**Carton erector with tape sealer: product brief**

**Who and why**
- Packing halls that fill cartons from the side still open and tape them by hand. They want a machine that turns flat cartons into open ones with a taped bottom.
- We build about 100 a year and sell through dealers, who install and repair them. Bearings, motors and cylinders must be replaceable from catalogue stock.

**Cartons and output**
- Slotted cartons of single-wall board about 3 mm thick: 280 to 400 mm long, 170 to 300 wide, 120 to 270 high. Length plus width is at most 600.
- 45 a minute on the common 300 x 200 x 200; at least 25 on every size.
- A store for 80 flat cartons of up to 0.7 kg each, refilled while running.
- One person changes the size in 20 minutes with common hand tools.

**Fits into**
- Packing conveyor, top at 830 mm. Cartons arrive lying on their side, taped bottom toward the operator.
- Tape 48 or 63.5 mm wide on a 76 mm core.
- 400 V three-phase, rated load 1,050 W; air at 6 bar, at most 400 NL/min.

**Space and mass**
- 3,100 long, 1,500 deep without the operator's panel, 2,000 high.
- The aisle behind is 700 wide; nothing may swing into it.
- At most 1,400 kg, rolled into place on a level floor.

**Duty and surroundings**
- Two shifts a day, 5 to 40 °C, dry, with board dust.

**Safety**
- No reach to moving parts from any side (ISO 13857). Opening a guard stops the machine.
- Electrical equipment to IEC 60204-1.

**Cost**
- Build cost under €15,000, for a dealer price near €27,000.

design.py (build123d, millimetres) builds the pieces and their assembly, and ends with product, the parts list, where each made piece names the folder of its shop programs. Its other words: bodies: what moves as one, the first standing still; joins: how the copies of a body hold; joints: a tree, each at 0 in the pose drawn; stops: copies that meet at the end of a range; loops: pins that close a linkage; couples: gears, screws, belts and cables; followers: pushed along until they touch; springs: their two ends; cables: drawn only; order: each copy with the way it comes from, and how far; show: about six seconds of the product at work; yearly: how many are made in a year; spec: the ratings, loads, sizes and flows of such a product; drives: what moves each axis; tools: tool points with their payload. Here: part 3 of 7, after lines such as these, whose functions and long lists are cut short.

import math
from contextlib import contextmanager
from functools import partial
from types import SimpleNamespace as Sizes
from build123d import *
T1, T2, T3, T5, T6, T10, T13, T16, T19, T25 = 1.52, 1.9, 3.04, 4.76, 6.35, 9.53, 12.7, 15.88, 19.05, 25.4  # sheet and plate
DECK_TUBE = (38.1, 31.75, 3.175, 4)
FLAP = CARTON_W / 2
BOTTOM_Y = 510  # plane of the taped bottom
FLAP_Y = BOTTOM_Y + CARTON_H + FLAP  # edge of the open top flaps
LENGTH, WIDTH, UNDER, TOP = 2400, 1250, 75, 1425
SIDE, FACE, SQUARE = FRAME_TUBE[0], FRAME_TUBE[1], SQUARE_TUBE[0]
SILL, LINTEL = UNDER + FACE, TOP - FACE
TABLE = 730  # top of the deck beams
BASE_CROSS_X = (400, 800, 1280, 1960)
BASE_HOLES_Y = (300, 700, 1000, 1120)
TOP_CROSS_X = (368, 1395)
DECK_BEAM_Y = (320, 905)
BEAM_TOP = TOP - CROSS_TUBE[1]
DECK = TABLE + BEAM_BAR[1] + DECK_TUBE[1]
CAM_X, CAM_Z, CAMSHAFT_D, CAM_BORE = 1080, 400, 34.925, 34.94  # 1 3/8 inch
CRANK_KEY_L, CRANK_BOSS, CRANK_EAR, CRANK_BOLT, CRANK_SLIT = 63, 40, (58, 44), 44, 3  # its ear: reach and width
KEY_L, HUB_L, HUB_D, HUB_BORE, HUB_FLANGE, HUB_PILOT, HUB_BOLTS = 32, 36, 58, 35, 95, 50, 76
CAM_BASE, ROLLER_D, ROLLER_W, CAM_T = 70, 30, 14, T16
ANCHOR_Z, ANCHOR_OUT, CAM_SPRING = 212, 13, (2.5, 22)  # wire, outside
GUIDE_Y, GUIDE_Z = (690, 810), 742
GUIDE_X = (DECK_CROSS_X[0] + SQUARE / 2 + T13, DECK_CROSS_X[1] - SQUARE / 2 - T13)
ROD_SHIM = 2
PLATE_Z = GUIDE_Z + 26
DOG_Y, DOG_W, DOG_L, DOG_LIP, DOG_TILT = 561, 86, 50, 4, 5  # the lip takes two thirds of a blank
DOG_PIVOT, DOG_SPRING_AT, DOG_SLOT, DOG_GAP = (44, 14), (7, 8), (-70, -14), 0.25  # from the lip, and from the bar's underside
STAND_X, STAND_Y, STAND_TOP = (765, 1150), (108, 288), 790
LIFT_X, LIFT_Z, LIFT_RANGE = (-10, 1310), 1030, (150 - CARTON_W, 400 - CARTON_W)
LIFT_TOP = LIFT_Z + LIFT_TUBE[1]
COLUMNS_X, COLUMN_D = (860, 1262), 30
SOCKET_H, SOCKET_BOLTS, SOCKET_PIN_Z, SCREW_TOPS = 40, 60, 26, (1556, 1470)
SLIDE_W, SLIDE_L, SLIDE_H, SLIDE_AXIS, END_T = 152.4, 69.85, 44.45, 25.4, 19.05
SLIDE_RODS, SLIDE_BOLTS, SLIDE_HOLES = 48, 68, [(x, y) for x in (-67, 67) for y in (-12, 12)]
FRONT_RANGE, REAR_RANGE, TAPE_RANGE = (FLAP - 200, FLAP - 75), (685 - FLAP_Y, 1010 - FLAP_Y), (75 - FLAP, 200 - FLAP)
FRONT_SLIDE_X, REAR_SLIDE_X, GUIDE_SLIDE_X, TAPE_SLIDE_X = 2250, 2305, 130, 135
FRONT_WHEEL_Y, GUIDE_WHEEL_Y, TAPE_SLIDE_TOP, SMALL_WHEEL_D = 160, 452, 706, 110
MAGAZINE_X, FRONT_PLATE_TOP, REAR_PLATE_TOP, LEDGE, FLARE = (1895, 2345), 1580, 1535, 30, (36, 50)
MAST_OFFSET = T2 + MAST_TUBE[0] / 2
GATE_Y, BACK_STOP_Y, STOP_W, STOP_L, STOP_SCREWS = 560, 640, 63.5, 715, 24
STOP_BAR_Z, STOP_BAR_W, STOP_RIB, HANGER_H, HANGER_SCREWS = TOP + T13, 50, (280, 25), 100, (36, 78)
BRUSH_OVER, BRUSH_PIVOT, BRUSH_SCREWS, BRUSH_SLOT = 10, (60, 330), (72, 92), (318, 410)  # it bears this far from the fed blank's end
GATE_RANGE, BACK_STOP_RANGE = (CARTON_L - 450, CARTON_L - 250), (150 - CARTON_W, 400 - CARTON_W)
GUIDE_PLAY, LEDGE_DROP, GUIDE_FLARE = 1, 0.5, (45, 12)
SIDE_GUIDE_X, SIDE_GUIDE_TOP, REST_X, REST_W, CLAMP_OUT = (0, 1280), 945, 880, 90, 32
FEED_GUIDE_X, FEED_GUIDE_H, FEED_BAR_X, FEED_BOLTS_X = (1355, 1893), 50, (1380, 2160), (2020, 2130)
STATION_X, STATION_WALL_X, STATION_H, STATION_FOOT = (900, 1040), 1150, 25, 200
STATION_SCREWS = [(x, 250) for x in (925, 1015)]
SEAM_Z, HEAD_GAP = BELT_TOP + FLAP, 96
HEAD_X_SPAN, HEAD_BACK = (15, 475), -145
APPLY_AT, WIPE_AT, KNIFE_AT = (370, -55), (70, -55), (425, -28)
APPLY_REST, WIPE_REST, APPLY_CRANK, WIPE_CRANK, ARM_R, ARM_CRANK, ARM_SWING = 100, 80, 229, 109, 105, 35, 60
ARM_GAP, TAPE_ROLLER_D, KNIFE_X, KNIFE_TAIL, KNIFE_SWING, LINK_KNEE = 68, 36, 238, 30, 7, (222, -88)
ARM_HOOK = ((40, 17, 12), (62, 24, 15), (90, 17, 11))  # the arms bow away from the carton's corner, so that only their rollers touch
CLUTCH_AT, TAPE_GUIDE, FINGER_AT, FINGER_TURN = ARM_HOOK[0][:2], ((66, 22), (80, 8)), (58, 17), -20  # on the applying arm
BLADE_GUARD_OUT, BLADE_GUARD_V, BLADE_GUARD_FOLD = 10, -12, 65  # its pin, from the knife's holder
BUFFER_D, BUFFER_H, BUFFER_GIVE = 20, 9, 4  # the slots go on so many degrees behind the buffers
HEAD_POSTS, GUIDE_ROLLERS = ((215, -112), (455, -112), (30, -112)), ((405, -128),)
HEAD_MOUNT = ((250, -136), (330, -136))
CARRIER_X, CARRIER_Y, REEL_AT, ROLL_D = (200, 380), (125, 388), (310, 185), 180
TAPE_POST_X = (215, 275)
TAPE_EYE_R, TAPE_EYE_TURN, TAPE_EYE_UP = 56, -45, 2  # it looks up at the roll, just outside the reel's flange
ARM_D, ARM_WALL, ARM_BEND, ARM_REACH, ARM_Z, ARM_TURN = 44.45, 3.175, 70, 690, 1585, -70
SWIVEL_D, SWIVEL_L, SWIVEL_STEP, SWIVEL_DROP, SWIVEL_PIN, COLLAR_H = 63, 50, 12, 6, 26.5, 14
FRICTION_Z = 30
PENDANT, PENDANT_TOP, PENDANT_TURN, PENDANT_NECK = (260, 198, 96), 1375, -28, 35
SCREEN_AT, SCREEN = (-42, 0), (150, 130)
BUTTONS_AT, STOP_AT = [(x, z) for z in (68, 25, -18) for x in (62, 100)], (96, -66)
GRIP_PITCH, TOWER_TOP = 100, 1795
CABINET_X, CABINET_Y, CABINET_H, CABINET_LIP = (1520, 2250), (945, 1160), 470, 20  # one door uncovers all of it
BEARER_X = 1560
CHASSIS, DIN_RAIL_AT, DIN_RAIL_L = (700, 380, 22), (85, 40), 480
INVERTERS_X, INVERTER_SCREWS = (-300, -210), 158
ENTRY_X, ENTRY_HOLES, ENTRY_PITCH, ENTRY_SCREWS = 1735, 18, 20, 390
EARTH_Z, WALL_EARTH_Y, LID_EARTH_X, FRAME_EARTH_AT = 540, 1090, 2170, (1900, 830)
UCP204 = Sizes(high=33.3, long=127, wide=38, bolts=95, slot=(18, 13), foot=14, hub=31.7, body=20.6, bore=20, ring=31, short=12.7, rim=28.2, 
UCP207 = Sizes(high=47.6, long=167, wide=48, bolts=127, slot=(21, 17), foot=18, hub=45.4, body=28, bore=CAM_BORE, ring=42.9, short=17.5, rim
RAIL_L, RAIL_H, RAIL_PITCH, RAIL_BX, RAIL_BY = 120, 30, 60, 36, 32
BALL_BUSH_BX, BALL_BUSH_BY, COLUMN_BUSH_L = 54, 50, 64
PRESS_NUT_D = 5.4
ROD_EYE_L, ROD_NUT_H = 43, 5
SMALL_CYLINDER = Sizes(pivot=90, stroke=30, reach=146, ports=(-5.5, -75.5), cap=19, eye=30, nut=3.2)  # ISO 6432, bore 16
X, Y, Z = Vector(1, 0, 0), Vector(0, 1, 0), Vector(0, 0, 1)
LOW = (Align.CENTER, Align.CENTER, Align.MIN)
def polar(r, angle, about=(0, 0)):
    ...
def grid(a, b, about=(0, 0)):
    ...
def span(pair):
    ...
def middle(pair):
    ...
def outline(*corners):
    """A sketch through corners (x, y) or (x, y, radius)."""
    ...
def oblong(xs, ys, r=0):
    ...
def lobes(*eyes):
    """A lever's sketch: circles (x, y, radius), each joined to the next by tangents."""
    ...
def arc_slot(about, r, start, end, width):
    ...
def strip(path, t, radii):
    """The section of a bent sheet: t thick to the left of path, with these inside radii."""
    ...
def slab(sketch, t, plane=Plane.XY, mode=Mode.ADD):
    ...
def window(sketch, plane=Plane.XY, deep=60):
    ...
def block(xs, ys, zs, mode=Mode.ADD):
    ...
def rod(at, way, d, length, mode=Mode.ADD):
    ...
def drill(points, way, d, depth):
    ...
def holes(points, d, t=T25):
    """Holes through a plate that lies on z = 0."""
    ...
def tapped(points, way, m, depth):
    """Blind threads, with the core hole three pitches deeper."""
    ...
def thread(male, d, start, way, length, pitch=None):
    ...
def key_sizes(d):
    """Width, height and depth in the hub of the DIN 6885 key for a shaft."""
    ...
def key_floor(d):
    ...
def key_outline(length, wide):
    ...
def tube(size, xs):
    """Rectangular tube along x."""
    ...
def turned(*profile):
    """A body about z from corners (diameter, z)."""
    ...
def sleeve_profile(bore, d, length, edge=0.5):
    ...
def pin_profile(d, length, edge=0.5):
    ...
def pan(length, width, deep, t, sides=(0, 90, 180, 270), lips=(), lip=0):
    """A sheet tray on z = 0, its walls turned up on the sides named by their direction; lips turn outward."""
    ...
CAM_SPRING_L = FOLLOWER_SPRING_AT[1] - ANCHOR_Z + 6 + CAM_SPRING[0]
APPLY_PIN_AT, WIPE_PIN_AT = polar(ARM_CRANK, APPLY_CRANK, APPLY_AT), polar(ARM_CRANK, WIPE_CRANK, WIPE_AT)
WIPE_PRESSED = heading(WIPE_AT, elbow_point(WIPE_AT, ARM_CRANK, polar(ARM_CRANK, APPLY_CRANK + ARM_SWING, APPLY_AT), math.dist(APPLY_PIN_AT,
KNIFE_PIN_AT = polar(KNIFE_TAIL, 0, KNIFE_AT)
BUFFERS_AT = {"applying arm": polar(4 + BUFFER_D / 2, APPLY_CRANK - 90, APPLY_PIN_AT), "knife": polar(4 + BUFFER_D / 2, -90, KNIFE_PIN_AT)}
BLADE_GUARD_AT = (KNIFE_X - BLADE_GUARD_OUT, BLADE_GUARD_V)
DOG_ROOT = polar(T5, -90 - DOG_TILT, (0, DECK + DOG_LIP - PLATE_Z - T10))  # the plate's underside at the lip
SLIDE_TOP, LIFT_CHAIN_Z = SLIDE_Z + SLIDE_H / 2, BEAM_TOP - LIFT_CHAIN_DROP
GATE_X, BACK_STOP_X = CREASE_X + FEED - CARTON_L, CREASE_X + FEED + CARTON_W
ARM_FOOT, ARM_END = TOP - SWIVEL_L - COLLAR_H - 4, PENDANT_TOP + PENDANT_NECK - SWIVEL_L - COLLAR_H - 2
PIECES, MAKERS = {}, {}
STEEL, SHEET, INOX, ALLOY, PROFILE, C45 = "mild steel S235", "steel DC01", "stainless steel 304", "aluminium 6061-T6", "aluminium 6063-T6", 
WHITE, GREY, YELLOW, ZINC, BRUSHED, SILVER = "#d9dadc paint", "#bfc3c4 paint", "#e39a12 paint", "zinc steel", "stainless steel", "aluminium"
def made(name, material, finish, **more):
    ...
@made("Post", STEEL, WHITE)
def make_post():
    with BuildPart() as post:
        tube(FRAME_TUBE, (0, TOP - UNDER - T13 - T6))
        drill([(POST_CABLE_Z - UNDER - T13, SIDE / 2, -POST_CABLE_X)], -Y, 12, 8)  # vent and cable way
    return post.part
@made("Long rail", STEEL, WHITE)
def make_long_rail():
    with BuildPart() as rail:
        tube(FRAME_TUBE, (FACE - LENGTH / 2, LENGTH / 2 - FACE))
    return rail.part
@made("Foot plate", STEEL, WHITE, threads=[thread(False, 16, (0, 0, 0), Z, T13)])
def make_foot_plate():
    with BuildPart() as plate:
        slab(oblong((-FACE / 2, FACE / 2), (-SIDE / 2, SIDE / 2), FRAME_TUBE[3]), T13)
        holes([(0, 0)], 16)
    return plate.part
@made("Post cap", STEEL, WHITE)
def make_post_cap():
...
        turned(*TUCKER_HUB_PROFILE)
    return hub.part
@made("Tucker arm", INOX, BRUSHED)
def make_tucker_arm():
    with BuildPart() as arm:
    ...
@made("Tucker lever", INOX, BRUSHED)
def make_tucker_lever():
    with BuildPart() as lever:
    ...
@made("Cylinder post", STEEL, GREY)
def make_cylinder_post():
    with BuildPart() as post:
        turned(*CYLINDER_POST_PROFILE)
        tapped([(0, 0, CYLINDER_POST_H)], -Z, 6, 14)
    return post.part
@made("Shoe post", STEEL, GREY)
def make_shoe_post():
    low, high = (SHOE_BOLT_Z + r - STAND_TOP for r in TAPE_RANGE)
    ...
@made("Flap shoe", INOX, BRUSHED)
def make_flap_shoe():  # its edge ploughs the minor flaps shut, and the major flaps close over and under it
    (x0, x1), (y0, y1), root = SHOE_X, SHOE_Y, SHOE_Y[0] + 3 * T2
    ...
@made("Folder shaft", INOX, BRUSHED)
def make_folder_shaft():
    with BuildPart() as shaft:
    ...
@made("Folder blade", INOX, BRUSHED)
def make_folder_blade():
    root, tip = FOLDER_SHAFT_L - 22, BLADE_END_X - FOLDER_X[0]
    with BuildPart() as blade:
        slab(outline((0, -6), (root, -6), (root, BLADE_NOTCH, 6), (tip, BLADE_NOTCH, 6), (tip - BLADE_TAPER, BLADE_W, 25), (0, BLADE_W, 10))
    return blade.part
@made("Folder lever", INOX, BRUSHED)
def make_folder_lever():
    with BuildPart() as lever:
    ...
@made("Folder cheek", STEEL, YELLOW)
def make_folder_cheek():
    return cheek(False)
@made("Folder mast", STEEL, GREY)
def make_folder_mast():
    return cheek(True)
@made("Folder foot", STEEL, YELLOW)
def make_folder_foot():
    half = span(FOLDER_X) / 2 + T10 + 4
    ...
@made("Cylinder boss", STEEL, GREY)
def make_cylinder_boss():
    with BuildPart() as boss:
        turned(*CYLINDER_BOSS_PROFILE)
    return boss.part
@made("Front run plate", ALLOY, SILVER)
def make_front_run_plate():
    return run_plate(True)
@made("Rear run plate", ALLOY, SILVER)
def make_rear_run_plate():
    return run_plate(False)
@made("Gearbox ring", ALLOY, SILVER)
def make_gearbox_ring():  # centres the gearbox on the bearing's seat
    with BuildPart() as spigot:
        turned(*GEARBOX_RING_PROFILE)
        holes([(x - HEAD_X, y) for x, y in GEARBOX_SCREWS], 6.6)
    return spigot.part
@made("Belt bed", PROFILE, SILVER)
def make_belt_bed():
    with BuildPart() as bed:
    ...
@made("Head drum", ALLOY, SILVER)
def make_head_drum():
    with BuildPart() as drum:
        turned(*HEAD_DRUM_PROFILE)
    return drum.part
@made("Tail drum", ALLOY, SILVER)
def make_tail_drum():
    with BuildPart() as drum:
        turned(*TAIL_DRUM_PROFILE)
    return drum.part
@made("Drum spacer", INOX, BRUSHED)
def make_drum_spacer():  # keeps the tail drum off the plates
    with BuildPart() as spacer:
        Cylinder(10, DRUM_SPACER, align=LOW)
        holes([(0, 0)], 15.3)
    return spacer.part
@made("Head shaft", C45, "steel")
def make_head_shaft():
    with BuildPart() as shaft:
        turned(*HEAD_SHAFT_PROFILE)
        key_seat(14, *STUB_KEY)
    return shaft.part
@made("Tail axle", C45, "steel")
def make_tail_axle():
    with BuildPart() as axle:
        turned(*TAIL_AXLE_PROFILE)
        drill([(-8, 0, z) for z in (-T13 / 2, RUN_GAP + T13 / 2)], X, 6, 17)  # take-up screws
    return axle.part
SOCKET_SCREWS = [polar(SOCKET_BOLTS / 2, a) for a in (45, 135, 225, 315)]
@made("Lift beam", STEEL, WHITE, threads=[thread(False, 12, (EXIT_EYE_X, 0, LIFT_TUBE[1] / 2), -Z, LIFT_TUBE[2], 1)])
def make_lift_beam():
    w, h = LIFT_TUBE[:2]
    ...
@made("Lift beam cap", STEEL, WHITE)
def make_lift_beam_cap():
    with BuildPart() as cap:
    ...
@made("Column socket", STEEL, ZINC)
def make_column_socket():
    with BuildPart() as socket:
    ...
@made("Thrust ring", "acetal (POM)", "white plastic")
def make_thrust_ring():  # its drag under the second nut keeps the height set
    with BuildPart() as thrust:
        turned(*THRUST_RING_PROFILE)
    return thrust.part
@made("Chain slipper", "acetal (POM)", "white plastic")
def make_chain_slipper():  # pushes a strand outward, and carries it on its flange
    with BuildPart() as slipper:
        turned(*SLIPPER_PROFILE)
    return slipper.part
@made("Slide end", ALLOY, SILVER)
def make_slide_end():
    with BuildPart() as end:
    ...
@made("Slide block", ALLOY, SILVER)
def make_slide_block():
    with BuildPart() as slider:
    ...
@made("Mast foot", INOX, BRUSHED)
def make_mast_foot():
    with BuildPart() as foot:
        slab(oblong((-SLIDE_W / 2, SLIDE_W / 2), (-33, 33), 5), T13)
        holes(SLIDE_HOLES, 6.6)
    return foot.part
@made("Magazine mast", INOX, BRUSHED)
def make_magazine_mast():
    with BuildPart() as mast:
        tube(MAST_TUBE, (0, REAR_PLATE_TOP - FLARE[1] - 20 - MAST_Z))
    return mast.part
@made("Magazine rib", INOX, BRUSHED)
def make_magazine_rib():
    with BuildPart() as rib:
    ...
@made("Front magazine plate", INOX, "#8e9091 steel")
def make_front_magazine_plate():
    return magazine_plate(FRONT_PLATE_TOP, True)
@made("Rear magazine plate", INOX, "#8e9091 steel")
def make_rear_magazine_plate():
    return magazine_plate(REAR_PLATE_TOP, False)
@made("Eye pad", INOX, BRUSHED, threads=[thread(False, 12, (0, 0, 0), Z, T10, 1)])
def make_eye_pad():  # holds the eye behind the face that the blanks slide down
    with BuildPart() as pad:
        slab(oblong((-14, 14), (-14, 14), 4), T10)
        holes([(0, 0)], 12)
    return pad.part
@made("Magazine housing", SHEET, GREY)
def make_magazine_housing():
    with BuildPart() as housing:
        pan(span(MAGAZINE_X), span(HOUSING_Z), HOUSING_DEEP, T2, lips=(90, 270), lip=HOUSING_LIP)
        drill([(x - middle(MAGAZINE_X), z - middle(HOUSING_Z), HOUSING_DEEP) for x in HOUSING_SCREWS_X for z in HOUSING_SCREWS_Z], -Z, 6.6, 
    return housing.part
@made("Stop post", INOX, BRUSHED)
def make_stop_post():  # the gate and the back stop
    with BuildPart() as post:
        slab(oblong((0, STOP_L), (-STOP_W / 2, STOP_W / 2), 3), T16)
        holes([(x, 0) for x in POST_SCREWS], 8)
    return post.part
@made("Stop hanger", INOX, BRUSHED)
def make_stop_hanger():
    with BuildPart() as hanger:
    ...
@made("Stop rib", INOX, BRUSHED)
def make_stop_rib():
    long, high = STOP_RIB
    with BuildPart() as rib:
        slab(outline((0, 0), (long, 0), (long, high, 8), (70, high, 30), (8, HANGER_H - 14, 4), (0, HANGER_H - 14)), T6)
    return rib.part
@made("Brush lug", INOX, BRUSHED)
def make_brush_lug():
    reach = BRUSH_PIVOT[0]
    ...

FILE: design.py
@made("Brush arm", INOX, BRUSHED)
def make_brush_arm():
    """x runs up from the bristles' tips."""
    with BuildPart() as arm:
        slab(outline((62, -6, 3), (110, -6, 20), (150, -15, 20), (BRUSH_SLOT[1] + 16, -15, 8), (BRUSH_SLOT[1] + 16, 15, 8), (150, 15, 20), (110, 6, 20), (62, 6, 3)), T6)
        holes([(x, 0) for x in BRUSH_SCREWS], 5.5)
        window(lobes((BRUSH_SLOT[0], 0, 4.5), (BRUSH_SLOT[1], 0, 4.5)))
    return arm.part


def stop_bar(near, far):
    """near, far: the middle of its two clamp screws, from the hanger, at the ends of its travel."""
    half = STOP_BAR_W / 2
    with BuildPart() as bar:
        slab(outline((0, -half), (far + 42, -half, 6), (far + 42, half, 6), (0, half)), T6)
        window(lobes((near - STOP_SCREWS / 2 + 0.5, 0, 4.5), (far + STOP_SCREWS / 2 - 0.5, 0, 4.5)))
    return bar.part


@made("Gate bar", INOX, BRUSHED)
def make_gate_bar():
    return stop_bar(*[GATE_X + r - T16 - T6 - TOP_CROSS_X[1] for r in GATE_RANGE])


@made("Back stop bar", INOX, BRUSHED)
def make_back_stop_bar():
    return stop_bar(*[LENGTH - SQUARE / 2 - BACK_STOP_X - r - T16 - T6 for r in BACK_STOP_RANGE[::-1]])


def flared_wall(xs, zs, out):
    """A guide's face on y = 0, with a lead-in at its upstream end; out: the side on which its metal lies."""
    path = [(xs[0], 0), (xs[1], 0), (xs[1] + GUIDE_FLARE[0], out * GUIDE_FLARE[1])]
    slab(strip(path[::out], T3, (4,)), span(zs), Plane.XY.offset(zs[0]))


@made("Side guide", INOX, "#5c5e60 steel")
def make_side_guide():  # it backs the carton from the opening station to the discharge
    high, end = SIDE_GUIDE_TOP - SLIDE_TOP, SIDE_GUIDE_X[1]
    with BuildPart() as guide:
        slab(strip([(26, high), (0, high), (0, 0), (58, 0)], T3, (4, 4)), span(SIDE_GUIDE_X), Plane.YZ.offset(SIDE_GUIDE_X[0]))
        flared_wall((end, end + 15), (12, high - 12), 1)
        holes([(GUIDE_SLIDE_X + x, MAST_OFFSET - GUIDE_PLAY + y) for x, y in SLIDE_HOLES], 6.6, T3)
        holes([(REST_X, CLAMP_OUT)], 9, T3)
    return guide.part


@made("Guide ledge", INOX, "#5c5e60 steel")
def make_guide_ledge():  # carries the open end of a tall carton
    x0, x1 = SIDE_GUIDE_X
    with BuildPart() as ledge:
        slab(outline((x0, 0), (x0, -LEDGE, 6), (x1 - 2 * LEDGE, -LEDGE, 20), (x1, -4), (x1, 0)), T3)
    return ledge.part


CLAMP_Y = FLAP_Y + GUIDE_PLAY + CLAMP_OUT


@made("Guide rest", STEEL, WHITE)
def make_guide_rest():  # the side guide's far end is clamped on it
    half, high = REST_W / 2, SLIDE_TOP - TABLE
    with BuildPart() as rest:
        slab(strip([(half, -high), (half, 0), (-half, 0), (-half, -high)], T3, (4, 4)), span(REAR_RANGE) + 60, Plane.YZ.offset(REAR_RANGE[0] - 30))
        window(lobes((REAR_RANGE[0] - 2, 0, 4.5), (REAR_RANGE[1] + 2, 0, 4.5)), deep=T6)
    return rest.part


@made("Nut plate", STEEL, ZINC)
def make_nut_plate():  # slides inside the guide rest
    with BuildPart() as plate:
        slab(oblong((8 - REST_W / 2, REST_W / 2 - 8), (-25, 25), 3), T6)
        holes([(0, 0)], 8)
    return plate.part


@made("Station guide", INOX, BRUSHED)
def make_station_guide():  # keeps the blank square at the cups
    with BuildPart() as guide:
        slab(strip([(-STATION_FOOT, 0), (0, 0), (0, 12)], T3, (4,)), span(STATION_X), Plane.YZ.offset(STATION_X[0]))
        flared_wall((STATION_X[0], STATION_WALL_X), (12, DECK + STATION_H - STAND_TOP), -1)
        for x, y in STATION_SCREWS:  # set to the flaps' length
            window(lobes(*[(x, y - BOTTOM_Y + FLAP + GUIDE_PLAY - r, 4.5) for r in FRONT_RANGE]), deep=T6)
    return guide.part


FEED_BAR_OUT = GUIDE_PLAY + T2 + DECK_TUBE[0] / 2  # from the magazine plate's face


@made("Feed guide", INOX, BRUSHED)
def make_feed_guide():  # carries a magazine plate's face and ledge on to the opening station
    with BuildPart() as guide:
        slab(strip([(LEDGE, 0), (0, 0), (0, FEED_GUIDE_H)], T2, (T2,)), span(FEED_GUIDE_X), Plane.YZ.offset(-span(FEED_GUIDE_X) / 2))
    return guide.part


@made("Feed guide bar", INOX, BRUSHED)
def make_feed_guide_bar():
    with BuildPart() as bar:
        tube(DECK_TUBE, FEED_BAR_X)
        drill([(x, FEED_BAR_OUT - MAST_OFFSET, -DECK_TUBE[1] / 2) for x in FEED_BOLTS_X], Z, 9, DECK_TUBE[1] + 1)
    return bar.part


# ---- tape head
TAPE_SLIDE_Y = DECK_BEAM_Y[0] - SQUARE / 2 - T13 - SLIDE_AXIS
TAPE_SLIDE_Z = TAPE_SLIDE_TOP - SLIDE_L / 2 - TAPE_RANGE[1]
CARRIER_TOP = SEAM_Z - HEAD_GAP / 2 - T3
TAPE_EYE_AT = polar(TAPE_EYE_R, TAPE_EYE_TURN, REEL_AT)
HEAD_AXLES = (APPLY_AT, WIPE_AT, KNIFE_AT) + HEAD_POSTS + GUIDE_ROLLERS
ARM_HUB_L, LEVER_GAP = HEAD_GAP - 2.4, 86
ARM_HUB_PROFILE = sleeve_profile(12, 18.9, ARM_HUB_L)
HEAD_AXLE_PROFILE, ROLLER_AXLE_PROFILE, REEL_AXLE_PROFILE = pin_profile(9.97, HEAD_GAP, 0.3), pin_profile(9.97, ARM_GAP, 0.3), pin_profile(15.8, 82.4)
HOOK_GROOVE = (8, HEAD_GAP / 2 - 1.5, HEAD_GAP / 2 + 1.5)  # for a spring's hook: diameter, from, to
GUIDE_ROLLER_PROFILE = sleeve_profile(10.2, 22, HEAD_GAP - 1)
REEL_FLANGE, REEL_SPACER = 16, 8
REEL_SPACER_PROFILE = sleeve_profile(76.6, 100, REEL_SPACER)
REEL_PROFILE = [(17, 0), (50, 0), (50, 11), (100, 11), (100, REEL_FLANGE), (76.2, REEL_FLANGE), (76.2, 75), (72, 78), (17, 78), (16, 77.5), (16, 0.5)]
FELT_T = 3
KNIFE_W, KNIFE_H, KNIFE_TEETH, KNIFE_BEVEL, KNIFE_SCREWS = 70, 40, 10, 25, (-22, 0, 22)
FINGER_T, FINGER_L, FINGER_SCREWS = 0.3, 21.6, [(0, -10), (0, 10)]


@made("Tape post", STEEL, GREY)
def make_tape_post():
    x0, x1 = (x - TAPE_SLIDE_X for x in TAPE_POST_X)
    top = CARRIER_TOP - T10 - TAPE_SLIDE_Z
    with BuildPart() as post:
        slab(outline((-80, -30, 6), (x1, -30, 20), (x1, top), (x0, top), (x0, 30, 12), (-80, 30, 6)), T13)
        holes(SLIDE_HOLES, 6.6)
    return post.part


@made("Tape carrier", STEEL, GREY, threads=[thread(False, 12, (*TAPE_EYE_AT, 0), Z, T10, 1)])
def make_tape_carrier():
    with BuildPart() as carrier:
        slab(oblong(CARRIER_X, CARRIER_Y, 12), T10)
        holes([(x, BOTTOM_Y + v) for x, v in HEAD_MOUNT], 6.6)
        holes([REEL_AT], 9)
        holes([TAPE_EYE_AT], 12)
    return carrier.part


@made("Head wall", INOX, BRUSHED)
def make_head_wall():
    x0, x1 = HEAD_X_SPAN
    with BuildPart() as wall:
        slab(outline((x0, HEAD_BACK, 8), (x1, HEAD_BACK, 8), (x1, -22, 8), (x1 - 50, -3, 60), (x0, -3, 8)), T3)  # the lead-in holds the major flaps shut
        holes(HEAD_AXLES + HEAD_MOUNT, 6.6)
        holes(BUFFERS_AT.values(), 5)
        window(arc_slot(APPLY_AT, ARM_CRANK, APPLY_CRANK - BUFFER_GIVE, APPLY_CRANK + ARM_SWING - 0.3, 8.4))  # the pins of the arms and the knife swing in these
        window(arc_slot(WIPE_AT, ARM_CRANK, WIPE_PRESSED - 3, WIPE_CRANK + BUFFER_GIVE + 3, 8.4))
        window(arc_slot(KNIFE_AT, KNIFE_TAIL, -BUFFER_GIVE, KNIFE_SWING - 0.35, 8.4))
    return wall.part


def roller_arm(crank, hand, axles):
    with BuildPart() as arm:
        slab(lobes((*polar(ARM_CRANK, crank), 10), (0, 0, 16), *[(x, hand * y, r) for x, y, r in ARM_HOOK], (ARM_R, 0, 10)), T3)
        holes([(0, 0)], 19.1)
        holes(axles, 6.6)
        holes([polar(ARM_CRANK, crank)], 8)
    return arm.part


@made("Applying arm", INOX, BRUSHED)
def make_applying_arm():
    return roller_arm(APPLY_CRANK - APPLY_REST, 1, [(ARM_R, 0), CLUTCH_AT])


@made("Wiping arm", INOX, BRUSHED)
def make_wiping_arm():
    return roller_arm(WIPE_CRANK - WIPE_REST, -1, [(ARM_R, 0)])


@made("Tape guide", INOX, BRUSHED)
def make_tape_guide():  # backs the tape from the one-way roller to the applying roller
    with BuildPart() as guide:
        slab(oblong((0, math.dist(*TAPE_GUIDE)), (-ARM_GAP / 2, ARM_GAP / 2)), T2)
    return guide.part


@made("Finger bar", INOX, BRUSHED)
def make_finger_bar():
    with BuildPart() as bar:
        slab(oblong((-5, 5), (-ARM_GAP / 2, ARM_GAP / 2)), T5)
        holes(FINGER_SCREWS, 4)
    return bar.part


@made("Tape finger", "stainless spring steel 301", BRUSHED, flexible=True)
def make_tape_finger():  # sprung 0.2 against the tape guide, it holds the cut end on the applying roller
    with BuildPart() as finger:
        slab(outline((-5, -16, 2), (5, -16, 2), (5, -4, 2), (FINGER_L, -4, 2), (FINGER_L, 4, 2), (5, 4, 2), (5, 16, 2), (-5, 16, 2)), FINGER_T)
        holes(FINGER_SCREWS, 4.5)
    return finger.part


@made("Arm hub", INOX, BRUSHED)
def make_arm_hub():
    with BuildPart() as hub:
        turned(*ARM_HUB_PROFILE)
    return hub.part


@made("Arm link", "acetal (POM)", "white plastic")
def make_arm_link():
    with BuildPart() as link:
        slab(lobes((*APPLY_PIN_AT, 9), (*LINK_KNEE, 8), (*WIPE_PIN_AT, 9)), T10)
        holes([APPLY_PIN_AT, WIPE_PIN_AT], 8.3)
    return link.part


@made("Knife lever", INOX, BRUSHED)
def make_knife_lever():
    with BuildPart() as lever:
        slab(lobes((KNIFE_TAIL, 0, 10), (0, 0, 16)), T3)
        slab(outline((0, -6), (0, 14), (-110, 33, 60), (-248, 58, 8), (-256, 36, 6), (-214, -5, 6), (-40, -3)), T3)  # the carton rides on its nose
        holes([(0, 0)], 19.1)
        holes([(KNIFE_TAIL, 0)], 8)
        holes([(BLADE_GUARD_AT[0] - KNIFE_AT[0], BLADE_GUARD_AT[1] - KNIFE_AT[1])], 4)
    return lever.part


@made("Knife holder", INOX, BRUSHED)
def make_knife_holder():
    with BuildPart() as holder:
        slab(oblong((-LEVER_GAP / 2, LEVER_GAP / 2), (0, 24)), T6)
        holes([(x, 12) for x in KNIFE_SCREWS], 4)
    return holder.part


@made("Knife", "stainless steel 420", "bright steel")
def make_knife():
    teeth = [(KNIFE_W / 2 - KNIFE_W * k / (2 * KNIFE_TEETH), KNIFE_H - 3 * (k % 2 == 0)) for k in range(2 * KNIFE_TEETH + 1)]
    run = T1 / math.tan(math.radians(KNIFE_BEVEL))
    with BuildPart() as knife:
        slab(outline((-KNIFE_W / 2, 0), (KNIFE_W / 2, 0), *teeth), T1)
        window(outline((KNIFE_H, 0), (KNIFE_H + 1, 0), (KNIFE_H + 1, T1), (KNIFE_H - run, T1)), Plane.YZ)
        holes([(x, 8) for x in KNIFE_SCREWS], 4.5)
    return knife.part


BLADE_GUARD_FACE = BLADE_GUARD_OUT - T1


@made("Knife guard", INOX, BRUSHED)
def make_knife_guard():  # stands 4 beyond the teeth; the carton folds it by its tab, and the taut tape keeps it so until the cut
    """About its pin, along z."""
    half, face, low, high, tab = LEVER_GAP / 2 - 1, BLADE_GUARD_FACE, 2, 32, 44
    flat, tail = half - 2 * T1, (BLADE_GUARD_OUT - 3) / math.sin(math.radians(BLADE_GUARD_FOLD))
    with BuildPart() as guard:
        slab(strip([(-6, -half), (face, -half), (face, half), (-6, half)], T1, (T1, T1)), 16, Plane.XZ.offset(-low - 16))
        slab(outline((low, -flat), (high, -flat, 4), (high, -20, 4), (tab, -16, 6), (tab, 16, 6), (high, 20, 4), (high, flat, 4), (low, flat)), T1, Plane.YZ.offset(face - T1))
        for z in (-half, half - T1):  # their tails stop on the knife holder
            slab(lobes((0, 0, 5), (0, -tail, 3)), T1, Plane.XY.offset(z))
        drill([(0, 0, -half)], Z, 4.3, 2 * half + 1)
    return guard.part


def tapped_pin(profile, m, groove=None):
    with BuildPart() as pin:
        turned(*profile)
        if groove:
            d, z0, z1 = groove
            revolve(Plane.XZ * oblong((d / 2, d), (z0, z1)), Axis.Z, mode=Mode.SUBTRACT)
        tapped([(0, 0, 0)], Z, m, 2 * m)
        tapped([(0, 0, profile[-1][1])], -Z, m, 2 * m)
    return pin.part


@made("Head axle", "stainless steel 303", BRUSHED)
def make_head_axle():
    return tapped_pin(HEAD_AXLE_PROFILE, 6, HOOK_GROOVE)


@made("Roller axle", "stainless steel 303", BRUSHED)
def make_roller_axle():
    return tapped_pin(ROLLER_AXLE_PROFILE, 6)


@made("Reel axle", "stainless steel 303", BRUSHED)
def make_reel_axle():
    return tapped_pin(REEL_AXLE_PROFILE, 8)


@made("Guide roller", "acetal (POM)", "white plastic")
def make_guide_roller():
    with BuildPart() as roller:
        turned(*GUIDE_ROLLER_PROFILE)
    return roller.part


@made("Reel", "acetal (POM)", "black plastic")
def make_reel():  # takes the 76 core of 48 and 63.5 tape
    with BuildPart() as reel:
        turned(*REEL_PROFILE)
    return reel.part


@made("Reel spacer", "acetal (POM)", "black plastic")
def make_reel_spacer():  # centres 48 tape on the seam; it comes off for 63.5
    with BuildPart() as spacer:
        turned(*REEL_SPACER_PROFILE)
    return spacer.part


@made("Reel brake washer", "felt", "grey")
def make_reel_brake_washer():  # the axle's top screw sets their drag
    with BuildPart() as washer:
        Cylinder(15, FELT_T, align=LOW)
        holes([(0, 0)], 16)
    return washer.part


# ---- swing arm and pendant
ARM_BORE = ARM_D + 0.25
SWIVEL_PROFILE, COLLAR_PROFILE = sleeve_profile(ARM_BORE, SWIVEL_D, SWIVEL_L), sleeve_profile(ARM_BORE, 62, COLLAR_H)
GRIP_DEEP, BACK_DEEP, BACK_SCREWS, BACK_PLAY = 34, 84, (-70, 70), 0.8


@made("Swing arm", STEEL, WHITE)
def make_swing_arm():
    with BuildPart() as arm:
        with BuildLine(Plane.XZ) as path:
            FilletPolyline((0, 0), (0, ARM_Z - ARM_FOOT), (ARM_REACH, ARM_Z - ARM_FOOT), (ARM_REACH, ARM_END - ARM_FOOT), radius=ARM_BEND)
        with BuildSketch():
            Circle(ARM_D / 2)
            Circle(ARM_D / 2 - ARM_WALL, mode=Mode.SUBTRACT)
        sweep(path=path.line)
    return arm.part


@made("Swivel socket", STEEL, WHITE)
def make_swivel_socket():
    with BuildPart() as socket:
        turned(*SWIVEL_PROFILE)
        block((SWIVEL_STEP, SWIVEL_D), (-SWIVEL_D, SWIVEL_D), (SWIVEL_L - SWIVEL_DROP, SWIVEL_L + 1), Mode.SUBTRACT)  # the collar's pin swings in this step
        drill([(-SWIVEL_D / 2, 0, FRICTION_Z)], X, 10, 12)  # a padded screw brakes the tube
    return socket.part


@made("Arm collar", STEEL, WHITE)
def make_arm_collar():
    with BuildPart() as collar:
        turned(*COLLAR_PROFILE)
        holes([(SWIVEL_PIN, 0)], 5)
        drill([(-31, 0, COLLAR_H / 2)], X, 6, 12)
    return collar.part


@made("Pendant box", SHEET, WHITE)
def make_pendant_box():
    """The face lies on z = 0, and y points down."""
    w, h, deep = PENDANT
    with BuildPart() as box:
        pan(w, h, deep, T2)
        window(oblong(*[(c - s / 2 + 7, c + s / 2 - 7) for c, s in zip((SCREEN_AT[0], -SCREEN_AT[1]), SCREEN)], 2), deep=3)
        holes([(x, -z) for x, z in BUTTONS_AT + [STOP_AT]], 22.3, T2)
        drill([(0, -h / 2, deep / 2)], Y, SWIVEL_D + 0.25, T3)
        drill([(-w / 2, s * GRIP_PITCH / 2, GRIP_DEEP) for s in (-1, 1)], X, 6.6, T3)
        for s in (-1, 1):
            drill([(s * w / 2, y, BACK_DEEP) for y in BACK_SCREWS], -s * X, 4.5, T3)
    return box.part


@made("Pendant back", SHEET, WHITE)
def make_pendant_back():
    w, h, deep = PENDANT
    with BuildPart() as back:
        pan(w - 2 * T2 - BACK_PLAY, h - 2 * T2 - BACK_PLAY, 21, T2, sides=(0, 180))
        for s in (-1, 1):
            drill([(s * (w / 2 - T2 - BACK_PLAY / 2), y, deep - BACK_DEEP) for y in BACK_SCREWS], -s * X, PRESS_NUT_D, T3)
    return back.part


# ---- cabinet
CABINET_BOLTS = [(x, y) for x in (BEARER_X, BASE_CROSS_X[3]) for y in BASE_HOLES_Y[2:]]
LID_SCREWS = [(s * (span(CABINET_X) / 2 + CABINET_LIP - 8), y) for s in (-1, 1) for y in (-190, 190)]
ENTRY_DEEP, LID_EARTH_AT = 110, (LID_EARTH_X - middle(CABINET_X), SILL + CABINET_H / 2 - EARTH_Z)
CHASSIS_SCREWS = [(x, DIN_RAIL_AT[1] + s * INVERTER_SCREWS / 2) for x in INVERTERS_X for s in (-1, 1)] + [(DIN_RAIL_AT[0] + s * (DIN_RAIL_L / 2 - 10), DIN_RAIL_AT[1]) for s in (-1, 1)]


@made("Cabinet", SHEET, GREY)
def make_cabinet():
    """The back lies on z = 0, and y points down."""
    entry = [ENTRY_X - middle(CABINET_X) + s * ENTRY_SCREWS / 2 for s in (-1, 1)]
    with BuildPart() as box:
        pan(span(CABINET_X), CABINET_H, span(CABINET_Y), T2, lips=(0, 180), lip=CABINET_LIP)
        drill([(x - middle(CABINET_X), CABINET_H / 2, y - CABINET_Y[0]) for x, y in CABINET_BOLTS], -Y, 11, T3)
        drill([(*p, span(CABINET_Y)) for p in LID_SCREWS], -Z, PRESS_NUT_D, T3)
        drill([(span(CABINET_X) / 2, SILL + CABINET_H / 2 - EARTH_Z, WALL_EARTH_Y - CABINET_Y[0])], -X, 6.6, T3)  # earth stud
        block((entry[0] + 12, entry[1] - 12), (-CABINET_H, 0), (ENTRY_DEEP - 12, ENTRY_DEEP + 12), Mode.SUBTRACT)
        drill([(x, -CABINET_H / 2, ENTRY_DEEP) for x in entry], Y, PRESS_NUT_D, T3)
    return box.part


@made("Cabinet lid", SHEET, GREY)
def make_cabinet_lid():
    half = span(CABINET_X) / 2 + CABINET_LIP
    with BuildPart() as lid:
        slab(oblong((-half, half), (-CABINET_H / 2, CABINET_H / 2 - 1), 4), T2)
        holes(LID_SCREWS, 4.5)
        holes([LID_EARTH_AT], 6.6)
        for y in (-170, -155, -140, 140, 155, 170):  # vents below and above the inverters
            window(lobes((-330, y, 2.5), (-180, y, 2.5)))
    return lid.part


@made("Chassis plate", STEEL, GREY)
def make_chassis_plate():
    with BuildPart() as plate:
        pan(*CHASSIS, T3, sides=(0, 180))
        holes(CHASSIS_SCREWS, PRESS_NUT_D, T3)
    return plate.part


def coil(name, wire, outer, length, free, coils):
    r = (outer - wire) / 2

    def make():
        with BuildPart() as spring:
            turned((outer - 2 * wire, 2 * r), (outer, 2 * r), (outer, length - 2 * r), (outer - 2 * wire, length - 2 * r))
            for end, s in ((0, 1), (length, -1)):
                with BuildLine(Plane.XZ) as hook:
                    Line((r, end + s * (2 * r + wire)), (r, end + s * r))
                    ThreePointArc((r, end + s * r), (0, end), (-r, end + s * r))
                with BuildSketch(Plane.XY.offset(end + s * (2 * r + wire))):
                    with Locations((r, 0)):
                        Circle(0.49 * wire)
                sweep(path=hook.line)
            block((-outer, outer), (-outer, outer), (0, length), Mode.INTERSECT)
        return spring.part
    COILS[name] = {"wire": wire, "outer": outer, "active_coils": coils, "free_length": free, "fitted_length": length}
    return made(name, "spring steel", "steel")(make)


COILS = {}
make_cam_spring = coil("Cam spring", *CAM_SPRING, CAM_SPRING_L, 205, 64)
make_arm_spring = coil("Arm spring", 1.8, 15, math.dist(APPLY_PIN_AT, HEAD_POSTS[0]) + 8 + 1.8, 110, 44)
make_knife_spring = coil("Knife spring", 2.5, 17, math.dist(KNIFE_PIN_AT, HEAD_POSTS[1]) + 8 + 2.5, 80, 20)
DOG_SPRING_L = DOG_ROOT[1] - (DOG_SPRING_AT[0] + 4 - DOG_ROOT[0]) * math.tan(math.radians(DOG_TILT)) - DOG_SPRING_AT[1]
COILS["Dog spring"] = {"wire": 0.8, "outer": 8, "active_coils": 12, "free_length": 36, "fitted_length": DOG_SPRING_L}


@made("Dog spring", "spring steel", "steel")
def make_dog_spring():
    wire, outer = COILS["Dog spring"]["wire"], COILS["Dog spring"]["outer"]
    with BuildPart() as spring:
        turned((outer - 2 * wire, 0), (outer, 0), (outer, DOG_SPRING_L), (outer - 2 * wire, DOG_SPRING_L))
    return spring.part

# ======== parts and units that are bought
def buy(name, make, title, material, finish, grams, threads=(), **more):
    PIECES[name] = {"bought": title, "material": material, "finish": finish, "grams": grams, **({"threads": list(threads)} if threads else {}), **more}
    MAKERS[name] = make


def bought(name, *words, **more):
    def listed(make):
        buy(name, make, *words, **more)
        return make
    return listed


def round_part(*profile):
    with BuildPart() as part:
        turned(*profile)
    return part.part


def ring(bore, d, z0, z1):
    return round_part((bore, z0), (d, z0), (d, z1), (bore, z1))


def hexagon(across, z0, z1, mode=Mode.ADD):
    with BuildSketch(Plane.XY.offset(z0), mode=Mode.PRIVATE) as section:
        RegularPolygon(across / 2, 6, major_radius=False)
    extrude(section.sketch, amount=z1 - z0, dir=Z, mode=mode)


# ---- standard fasteners
FAMILIES = {"ISO4762": "Cap screw", "ISO7380": "Button screw", "ISO10642": "Countersunk screw", "ISO4017": "Hexagon bolt", "ISO4026": "Set screw",
            "ISO4032": "Nut", "ISO4035": "Thin nut", "ISO7089": "Washer", "ISO2338": "Dowel pin"}
CAP_HEADS, BUTTON_HEADS, KEYS = {4: 7, 5: 8.5, 6: 10, 8: 13, 10: 16, 12: 18}, {4: 7.6, 5: 9.5, 6: 10.5, 8: 14}, {4: 3, 5: 4, 6: 5, 8: 6, 10: 8, 12: 10}
FLATS, BOLT_HEADS, NUTS = {6: 10, 8: 13, 10: 16, 12: 18, 16: 24}, {6: 4, 8: 5.3, 10: 6.4, 12: 7.5}, {6: 5.2, 8: 6.8, 16: 14.8}
WASHERS = {6: (6.4, 12, 1.6), 8: (8.4, 16, 1.6), 10: (10.5, 20, 2), 12: (13, 24, 2.5)}


def make_fastener(family, d, length):
    shank = [(0, -length), (d - 1.2, -length), (d, 0.6 - length)]
    with BuildPart() as part:
        if family == "ISO4762":
            turned(*shank, (d, 0), (CAP_HEADS[d], 0), (CAP_HEADS[d], 0.9 * d), (CAP_HEADS[d] - 0.2 * d, d), (0, d))
            hexagon(KEYS[d], 0.45 * d, d, Mode.SUBTRACT)
        elif family == "ISO7380":
            head = BUTTON_HEADS[d]
            turned(*shank, (d, 0), (head, 0), (head, 0.08 * d), (0.82 * head, 0.34 * d), (0.5 * head, 0.55 * d), (0, 0.55 * d))
            hexagon(0.63 * d, 0.2 * d, d, Mode.SUBTRACT)
        elif family == "ISO10642":
            turned(*shank, (d, -0.62 * d), (2.24 * d, 0), (0, 0))
            hexagon(0.63 * d, -0.44 * d, 0, Mode.SUBTRACT)
        elif family == "ISO4017":
            turned(*shank, (d, 0), (0, 0))
            hexagon(FLATS[d], 0, BOLT_HEADS[d])
        elif family == "ISO4026":
            turned(*shank, (d, 0), (0, 0))
            hexagon(d / 2, -d / 2, 0, Mode.SUBTRACT)
        elif family in ("ISO4032", "ISO4035"):
            hexagon(FLATS[d], 0, NUTS[d] if family == "ISO4032" else d / 2)
            holes([(0, 0)], d)
        elif family == "ISO7089":
            Cylinder(WASHERS[d][1] / 2, WASHERS[d][2], align=LOW)
            holes([(0, 0)], WASHERS[d][0])
        else:
            turned(*pin_profile(d, length, 0.6))
    return part.part


def standard(title):
    """Lists a standard part, such as ISO4762 M8x20, and gives its piece's name."""
    family, size = title.split()
    d, length = ([float(n) for n in size.lstrip("M").split("x")] + [0])[:2]
    name = f"{FAMILIES[family]} {size}"
    PIECES[name], MAKERS[name] = {"bought": title}, partial(make_fastener, family, d, length)
    return name


def make_shoulder_screw(d, length, m, tail, head=None):
    top = length + (head or 0.7 * d)
    with BuildPart() as screw:
        turned((0, -tail), (m - 1, -tail), (m, 0.5 - tail), (m, 0), (d - 0.03, 0), (d - 0.03, length), (1.6 * d, length), (1.6 * d, top), (0, top))
        hexagon(d / 2, top - 0.4 * d, top + 1, Mode.SUBTRACT)
    return screw.part


for d, length, m, tail in ((8, 8, 6, 11), (8, 16, 6, 11), (10, 10, 8, 13), (10, 12, 8, 13)):
    buy(f"Shoulder screw {d}x{length}", partial(make_shoulder_screw, d, length + 0.2, m, tail), f"shoulder screw {d} x {length}, M{m}, ISO 7379", "alloy steel 12.9", "blackened steel", round((d * d * (length + 1.6 * d) + m * m * tail) / 162), [thread(True, m, (0, 0, 0), -Z, tail)])
buy("Shoulder screw 6x20", partial(make_shoulder_screw, 6, 19.9, 5, 9.5, 2), "low-head shoulder screw 6 x 20, M5", "alloy steel 12.9", "blackened steel", 7, [thread(True, 5, (0, 0, 0), -Z, 9.5)])
for name, family, m, length, grams, title in (("Take-up screw", "ISO4762", 6, 60, 14, "cap screw M6 x 60, full thread"), ("Drag screw", "ISO7380", 8, 16, 9, "button screw M8 x 16"),
                                              ("Friction screw", "ISO4026", 10, 10, 4.5, "set screw M10 x 10 with brass pad")):
    buy(name, partial(make_fastener, family, m, length), f"{title}, nylon locking patch", "alloy steel 10.9", "blackened steel", grams, [thread(True, m, (0, 0, 0), -Z, length)])
STUD_IN, STUD_OUT = 12, 25
buy("Stud", partial(round_part, *pin_profile(6, STUD_IN + STUD_OUT, 0.6)), f"stud DIN 835 M6 x {STUD_OUT}", "zinc steel", ZINC, 7, [thread(True, 6, (0, 0, 0), Z, STUD_IN), thread(True, 6, (0, 0, STUD_IN + STUD_OUT), -Z, 18)])


def make_key(d, length):
    with BuildPart() as key:
        slab(key_outline(length, key_sizes(d)[0]), key_sizes(d)[1], Plane((key_floor(d), 0, 0), x_dir=Z, z_dir=X))
    return key.part


for d, length in ((CAMSHAFT_D, KEY_L), (CAMSHAFT_D, CRANK_KEY_L), (20, 16)):
    w, h, _ = key_sizes(d)
    buy(f"Key {w}x{length}", partial(make_key, d, length), f"parallel key DIN 6885 A {w} x {h} x {length}", C45, "steel", round(w * h * length / 135))

buy("Retaining washer", partial(ring, 8.4, 30, 0, 3), "shaft end washer 30 x 8.4 x 3", "zinc steel", ZINC, 15)
buy("Heavy washer", partial(ring, 13, 25, 0, 5), "thick hardened washer M12, 13 x 25 x 5", "zinc steel", ZINC, 14)
buy("Rod shim", partial(ring, 10.5, 24, 0, ROD_SHIM), f"laminated peel shim 10.5 x 24 x {ROD_SHIM}", "stainless steel", BRUSHED, 6)
buy("Press nut", partial(round_part, (4, -1.4), (PRESS_NUT_D, -1.4), (PRESS_NUT_D, 0), (7.9, 0), (7.9, 2), (4, 2)), "self-clinching nut M4, knurled shank, for hole 5.4", "zinc steel", ZINC, 0.7, [thread(False, 4, (0, 0, 2), -Z, 3.4)])
for d, length in ((5, 18), (6, 24)):
    buy(f"Stop pin {d}x{length}", partial(round_part, *pin_profile(d + 0.025, length, 0.6)), f"hardened dowel pin {d} x {length}, 0.025 oversize", "hardened steel 100Cr6", "ground steel", round(d * d * length / 162, 1))
buy("Dowel pin 8x120", partial(round_part, *pin_profile(8.025, 120, 0.6)), "hardened dowel pin 8 x 120, 0.025 oversize", "hardened steel 100Cr6", "ground steel", 47)
buy("Guard pin", partial(round_part, *pin_profile(4.025, LEVER_GAP + 6, 0.3)), f"ground pin 4 x {LEVER_GAP + 6}, 0.025 oversize", "stainless steel", "ground steel", 9)
buy("Buffer", partial(ring, 5.3, BUFFER_D, 0, BUFFER_H), f"polyurethane buffer {BUFFER_D} x {BUFFER_H}, on a steel sleeve for M5", "polyurethane rubber", "black rubber", 4)
buy("Stop washer", partial(ring, 8.4, 42, 0, 4), "shaft end washer 42 x 8.4 x 4", "zinc steel", ZINC, 41)
buy("Spring anchor", partial(round_part, (0, -12), (6, -12), (6, 0), (10, 0), (10, 1.5), (6, 1.5), (6, 25), (10, 25), (10, 28), (0, 28)), "spring anchor post M6 x 28", "zinc steel", ZINC, 10, [thread(True, 6, (0, 0, 0), -Z, 12)])
buy("Door stop", partial(round_part, (0, -12), (6, -12), (6, 0), (12, 0), (12, 13.5), (0, 13.5)), "screw-in stop 12 x 13.5 with steel stud M6 x 12", "pa6 and steel", "black plastic", 5, [thread(True, 6, (0, 0, 0), -Z, 12)])


# ---- bearings and guides
def make_pillow_block(s):
    with BuildPart() as housing:
        slab(oblong((-s.long / 2, s.long / 2), (-s.wide / 2, s.wide / 2), 0.3 * s.wide), s.foot)
        slab(outline((-1.12 * s.hub, 1), (1.12 * s.hub, 1), (s.hub, s.high), (-s.hub, s.high)), s.body, Plane.XZ.offset(-s.body / 2))
        rod((0, -s.body / 2, s.high), Y, 2 * s.hub, s.body)
        rod((0, 0, s.high), Vector(0.64, 0, 0.77), 6, s.hub + 7)  # grease nipple
        for way in (Y, -Y):
            rod(Vector(0, 0, s.high) + way * (s.body / 2 - 3), way, 1.5 * s.hub, 6, Mode.SUBTRACT)
        rod((0, -s.wide, s.high), Y, s.rim + 0.1, 2 * s.wide, Mode.SUBTRACT)
        for x in (-s.bolts / 2, s.bolts / 2):
            window(Pos(x, 0) * key_outline(*s.slot))
    return housing.part


def make_insert_ring(s):
    with BuildPart() as inner:
        rod((0, s.short, s.high), -Y, s.rim, s.ring)
        rod((0, s.short, s.high), -Y, s.bore, s.ring, Mode.SUBTRACT)
        drill([(0, s.grub[2], s.high + s.rim / 2)], -Z, s.grub[0], s.rim / 4)
    return inner.part


for size, s, title, grams in (("204", UCP204, "pillow block UCP204, shaft 20", (588, 72)), ("207", UCP207, "pillow block UCP207-22, shaft 1 3/8 inch", (1384, 216))):
    buy(f"Pillow block {size}", partial(make_pillow_block, s), title, "cast iron", "#4a6f66 paint", grams[0])
    buy(f"Insert ring {size}", partial(make_insert_ring, s), title, "bearing steel 100Cr6", "bright steel", grams[1], [thread(False, s.grub[0], (0, s.grub[2], s.high + s.rim / 2), -Z, (s.rim - s.bore) / 2)])
for name, sizes in (("Bearing inner ring", (15, 20.4)), ("Bearing outer ring", (20.5, 32))):
    PIECES[name], MAKERS[name] = {"bought": "BEARING 6002"}, partial(ring, *sizes, 0, 9)
THRUST = "axial ball bearing 51107, bore 35"
buy("Thrust race", partial(ring, 37, 52, 0, 7.7), THRUST, "bearing steel 100Cr6", "ground steel", 52)
buy("Thrust washer", partial(ring, 35, 51.8, 7.75, 12), THRUST, "bearing steel 100Cr6", "ground steel", 32)
for d, length, flange in ((8, 7.5, 15), (10, 10, 18), (12, 12, 20)):
    buy(f"Flanged bush {d}", partial(round_part, (d, 1 - length), (d + 1.2, 1 - length), (d + 2, 1.8 - length), (d + 2, 0), (flange, 0), (flange, 1), (d, 1)),
        f"flanged plain bush {d} x {d + 2} x {length}, flange {flange}, plastic", "filled pa6 with solid lubricant", "dark grey plastic", 1)
for length in (25, 50):
    buy(f"Wrapped bush {length}", partial(round_part, *sleeve_profile(20, 23, length, 0.3)), f"wrapped composite bush 20 x 23 x {length}", "mild steel strip with sintered bronze and PTFE lining", "tin-plated steel", 0.76 * length)


@bought("Ball bush block", "housed self-aligning linear ball bush 25, block 76 x 67 x 51.5, 3780 N", "aluminium", SILVER, 600, [thread(False, 8, (*p, 0), Z, 18) for p in grid(BALL_BUSH_BX, BALL_BUSH_BY)])
def make_ball_bush_block():
    with BuildPart() as housing:
        slab(outline((-38, 0), (38, 0), (38, 42), (18, 42), (14, 51.5), (-14, 51.5), (-18, 42), (-38, 42)), 67, Plane.XZ.offset(-33.5))
        drill([(0, -33.5, PLATE_Z - GUIDE_Z)], Y, 25.04, 68)
        drill([(*p, 0) for p in grid(BALL_BUSH_BX, BALL_BUSH_BY)], Z, 8, 18)
    return housing.part


@bought("Column bush", "flanged linear ball bush LMF30, 45 x 64, flange 74", "bearing steel 100Cr6", "ground steel", 470)
def make_column_bush():
    with BuildPart() as bush:
        turned((30.04, 0), (74, 0), (74, 10), (45, 10), (45, COLUMN_BUSH_L), (30.04, COLUMN_BUSH_L))
        holes(SOCKET_SCREWS, 6.6, 10)
    return bush.part


def make_guide_rod(d, length, m):
    with BuildPart() as bar:
        turned(*pin_profile(d, length))
        drill([(0, 0, 0)], Z, m, 2.5 * m)
        drill([(0, 0, length)], -Z, m, 2.5 * m)
    return bar.part


for name, d, length, m in (("Carriage guide rod", 25, span(GUIDE_X) - ROD_SHIM, 10), ("Short guide rod", 19.98, span(FRONT_RANGE) + SLIDE_L, 8), ("Long guide rod", 19.98, span(REAR_RANGE) + SLIDE_L, 8),
                           ("Clutch axle", 10, ARM_GAP, 6)):  # the last is the raceway of the one-way roller's clutch
    buy(name, partial(make_guide_rod, d, length, m), f"hardened linear shaft {d:.0f} h6 x {length:.0f}, ends tapped M{m}", "hardened shaft steel", "chrome", round(d * d * length / 162),
        [thread(False, m, (0, 0, 0), Z, 2.5 * m), thread(False, m, (0, 0, length), -Z, 2.5 * m)])
buy("Bumper", partial(ring, 24.3, 44, 0, 15), "polyurethane shaft bumper 25 x 44 x 15", "polyurethane rubber", "black rubber", 19)
COLUMN_L = BEAM_TOP + COLUMN_BUSH_L - LIFT_RANGE[0] - LIFT_TOP


def spigoted(d, length):
    """A bar that stands in a column socket, with the hole for its cross pin."""
    turned((0, 0.5), (19, 0.5), (19.97, 1), (19.97, SOCKET_H), (d, SOCKET_H), (d, length - 1), (d - 2, length), (0, length))
    drill([(0, -12, SOCKET_PIN_Z)], Y, 6, 25)

@bought("Lift column", f"hardened linear shaft 30 h6 x {COLUMN_L:.0f}, one end stepped, one tapped M8", "hardened shaft steel", "chrome", 2190, [thread(False, 8, (0, 0, COLUMN_L), -Z, 20)])
def make_lift_column():
    with BuildPart() as column:
        spigoted(COLUMN_D, COLUMN_L)
        drill([(0, 0, COLUMN_L)], -Z, 8, 20)
    return column.part


def rail_section(play):
    half = [(10 + play, 0), (10 + play, 7.9), (7.3 + play, 10.2), (7.3 + play, 11.9), (10 + play, 14), (10 + play, 17.5 + play)]
    return outline(*half, *[(-y, z) for y, z in half[::-1]])


PROFILE_RAIL = f"profile rail and carriage 20, standard, {RAIL_L} long, 17.8 kN"


@bought("Profile rail", PROFILE_RAIL, "bearing steel", "ground steel", 265)
def make_profile_rail():
    with BuildPart() as rail:
        slab(rail_section(0), RAIL_L, Plane.YZ.offset(-RAIL_L / 2))
        holes([(s * RAIL_PITCH / 2, 0) for s in (-1, 1)], 6)
        drill([(s * RAIL_PITCH / 2, 0, 17.5) for s in (-1, 1)], -Z, 9.5, 8.5)
    return rail.part


@bought("Rail carriage", PROFILE_RAIL, "bearing steel", "ground steel", 300, [thread(False, 5, (*p, RAIL_H), -Z, 6) for p in grid(RAIL_BX, RAIL_BY)])
def make_rail_carriage():
    with BuildPart() as carriage:
        block((-25.25, 25.25), (-22, 22), (4.6, RAIL_H))
        block((-38.75, 38.75), (-21.3, 21.3), (4.6, RAIL_H - 1.3))
        window(rail_section(0.05), Plane.YZ)
        drill([(*p, RAIL_H) for p in grid(RAIL_BX, RAIL_BY)], -Z, 5, 6)
    return carriage.part


CAM_FOLLOWER = "cam follower KR30, roller 30 x 14, stud M12 x 1.5"
buy("Follower stud", partial(round_part, (0, -25), (11, -25), (12, -24.5), (12, 0), (23, 0), (23, 1.5), (15, 1.5), (15, 14), (23, 14), (23, 15.5), (0, 15.5)), CAM_FOLLOWER, "bearing steel 100Cr6", "blackened steel", 42, [thread(True, 12, (0, 0, -12), -Z, 13, 1.5)])
buy("Follower roller", partial(round_part, (23.2, 1.5), (ROLLER_D, 1.5), (ROLLER_D, 1.5 + ROLLER_W), (23.2, 1.5 + ROLLER_W), (23.2, 13.9), (15.05, 13.9), (15.05, 1.6), (23.2, 1.6)), CAM_FOLLOWER, "bearing steel 100Cr6", "bright steel", 46)


def make_rod_ball(d, bore, wide):
    with BuildPart() as ball:
        Sphere(d / 2)
        Box(d, wide, d, mode=Mode.INTERSECT)
        drill([(0, -wide / 2, 0)], Y, bore, wide + 1)
    return ball.part


ROD_END, ROD_EYE = "rod end M12, male, right-hand, bore 12, 19 kN", "female rod end M10 x 1.25, right-hand, bore 10, 14 kN"
buy("Rod end ball", partial(make_rod_ball, 22.23, 12, 16), ROD_END, "bearing steel", "chrome", 26)
buy("Rod eye ball", partial(make_rod_ball, 19.05, 10, 14), ROD_EYE, "bearing steel", "chrome", 17)
SMALL_EYE = "female rod end M6, right-hand, bore 6, 7 kN"
buy("Small eye ball", partial(make_rod_ball, 12.7, 6, 9), SMALL_EYE, "bearing steel", "chrome", 5)


@bought("Rod end", ROD_END, "zinc steel", ZINC, 59, [thread(True, 12, (0, 0, -54), Z, 33)])
def make_rod_end():
    with BuildPart() as end:
        rod((0, -6, 0), Y, 32, 12)
        turned((0, -54), (10, -54), (12, -53), (12, -21), (11.8, -13), (0, -13))
        Sphere(11.145, mode=Mode.SUBTRACT)
    return end.part


@bought("Rod eye", ROD_EYE, "zinc steel", ZINC, 55, [thread(False, 10, (0, 0, -ROD_EYE_L), Z, 20, 1.25)])
def make_rod_eye():
    with BuildPart() as eye:
        rod((0, -5.25, 0), Y, 26, 10.5)
        rod((0, 0, -ROD_EYE_L), Z, 15, 31.7)
        hexagon(17, -ROD_EYE_L, 6.5 - ROD_EYE_L)
        drill([(0, 0, -ROD_EYE_L)], Z, 10, 20)
        Sphere(9.555, mode=Mode.SUBTRACT)
    return eye.part


@bought("Small eye", SMALL_EYE, "zinc steel", ZINC, 20, [thread(False, 6, (0, 0, -SMALL_CYLINDER.eye), Z, 14)])
def make_small_eye():
    end = -SMALL_CYLINDER.eye
    with BuildPart() as eye:
        rod((0, -3.375, 0), Y, 18, 6.75)
        rod((0, 0, end), Z, 10, 22.5)
        hexagon(11, end, end + 5)
        drill([(0, 0, end)], Z, 6, 14)
        Sphere(6.38, mode=Mode.SUBTRACT)
    return eye.part
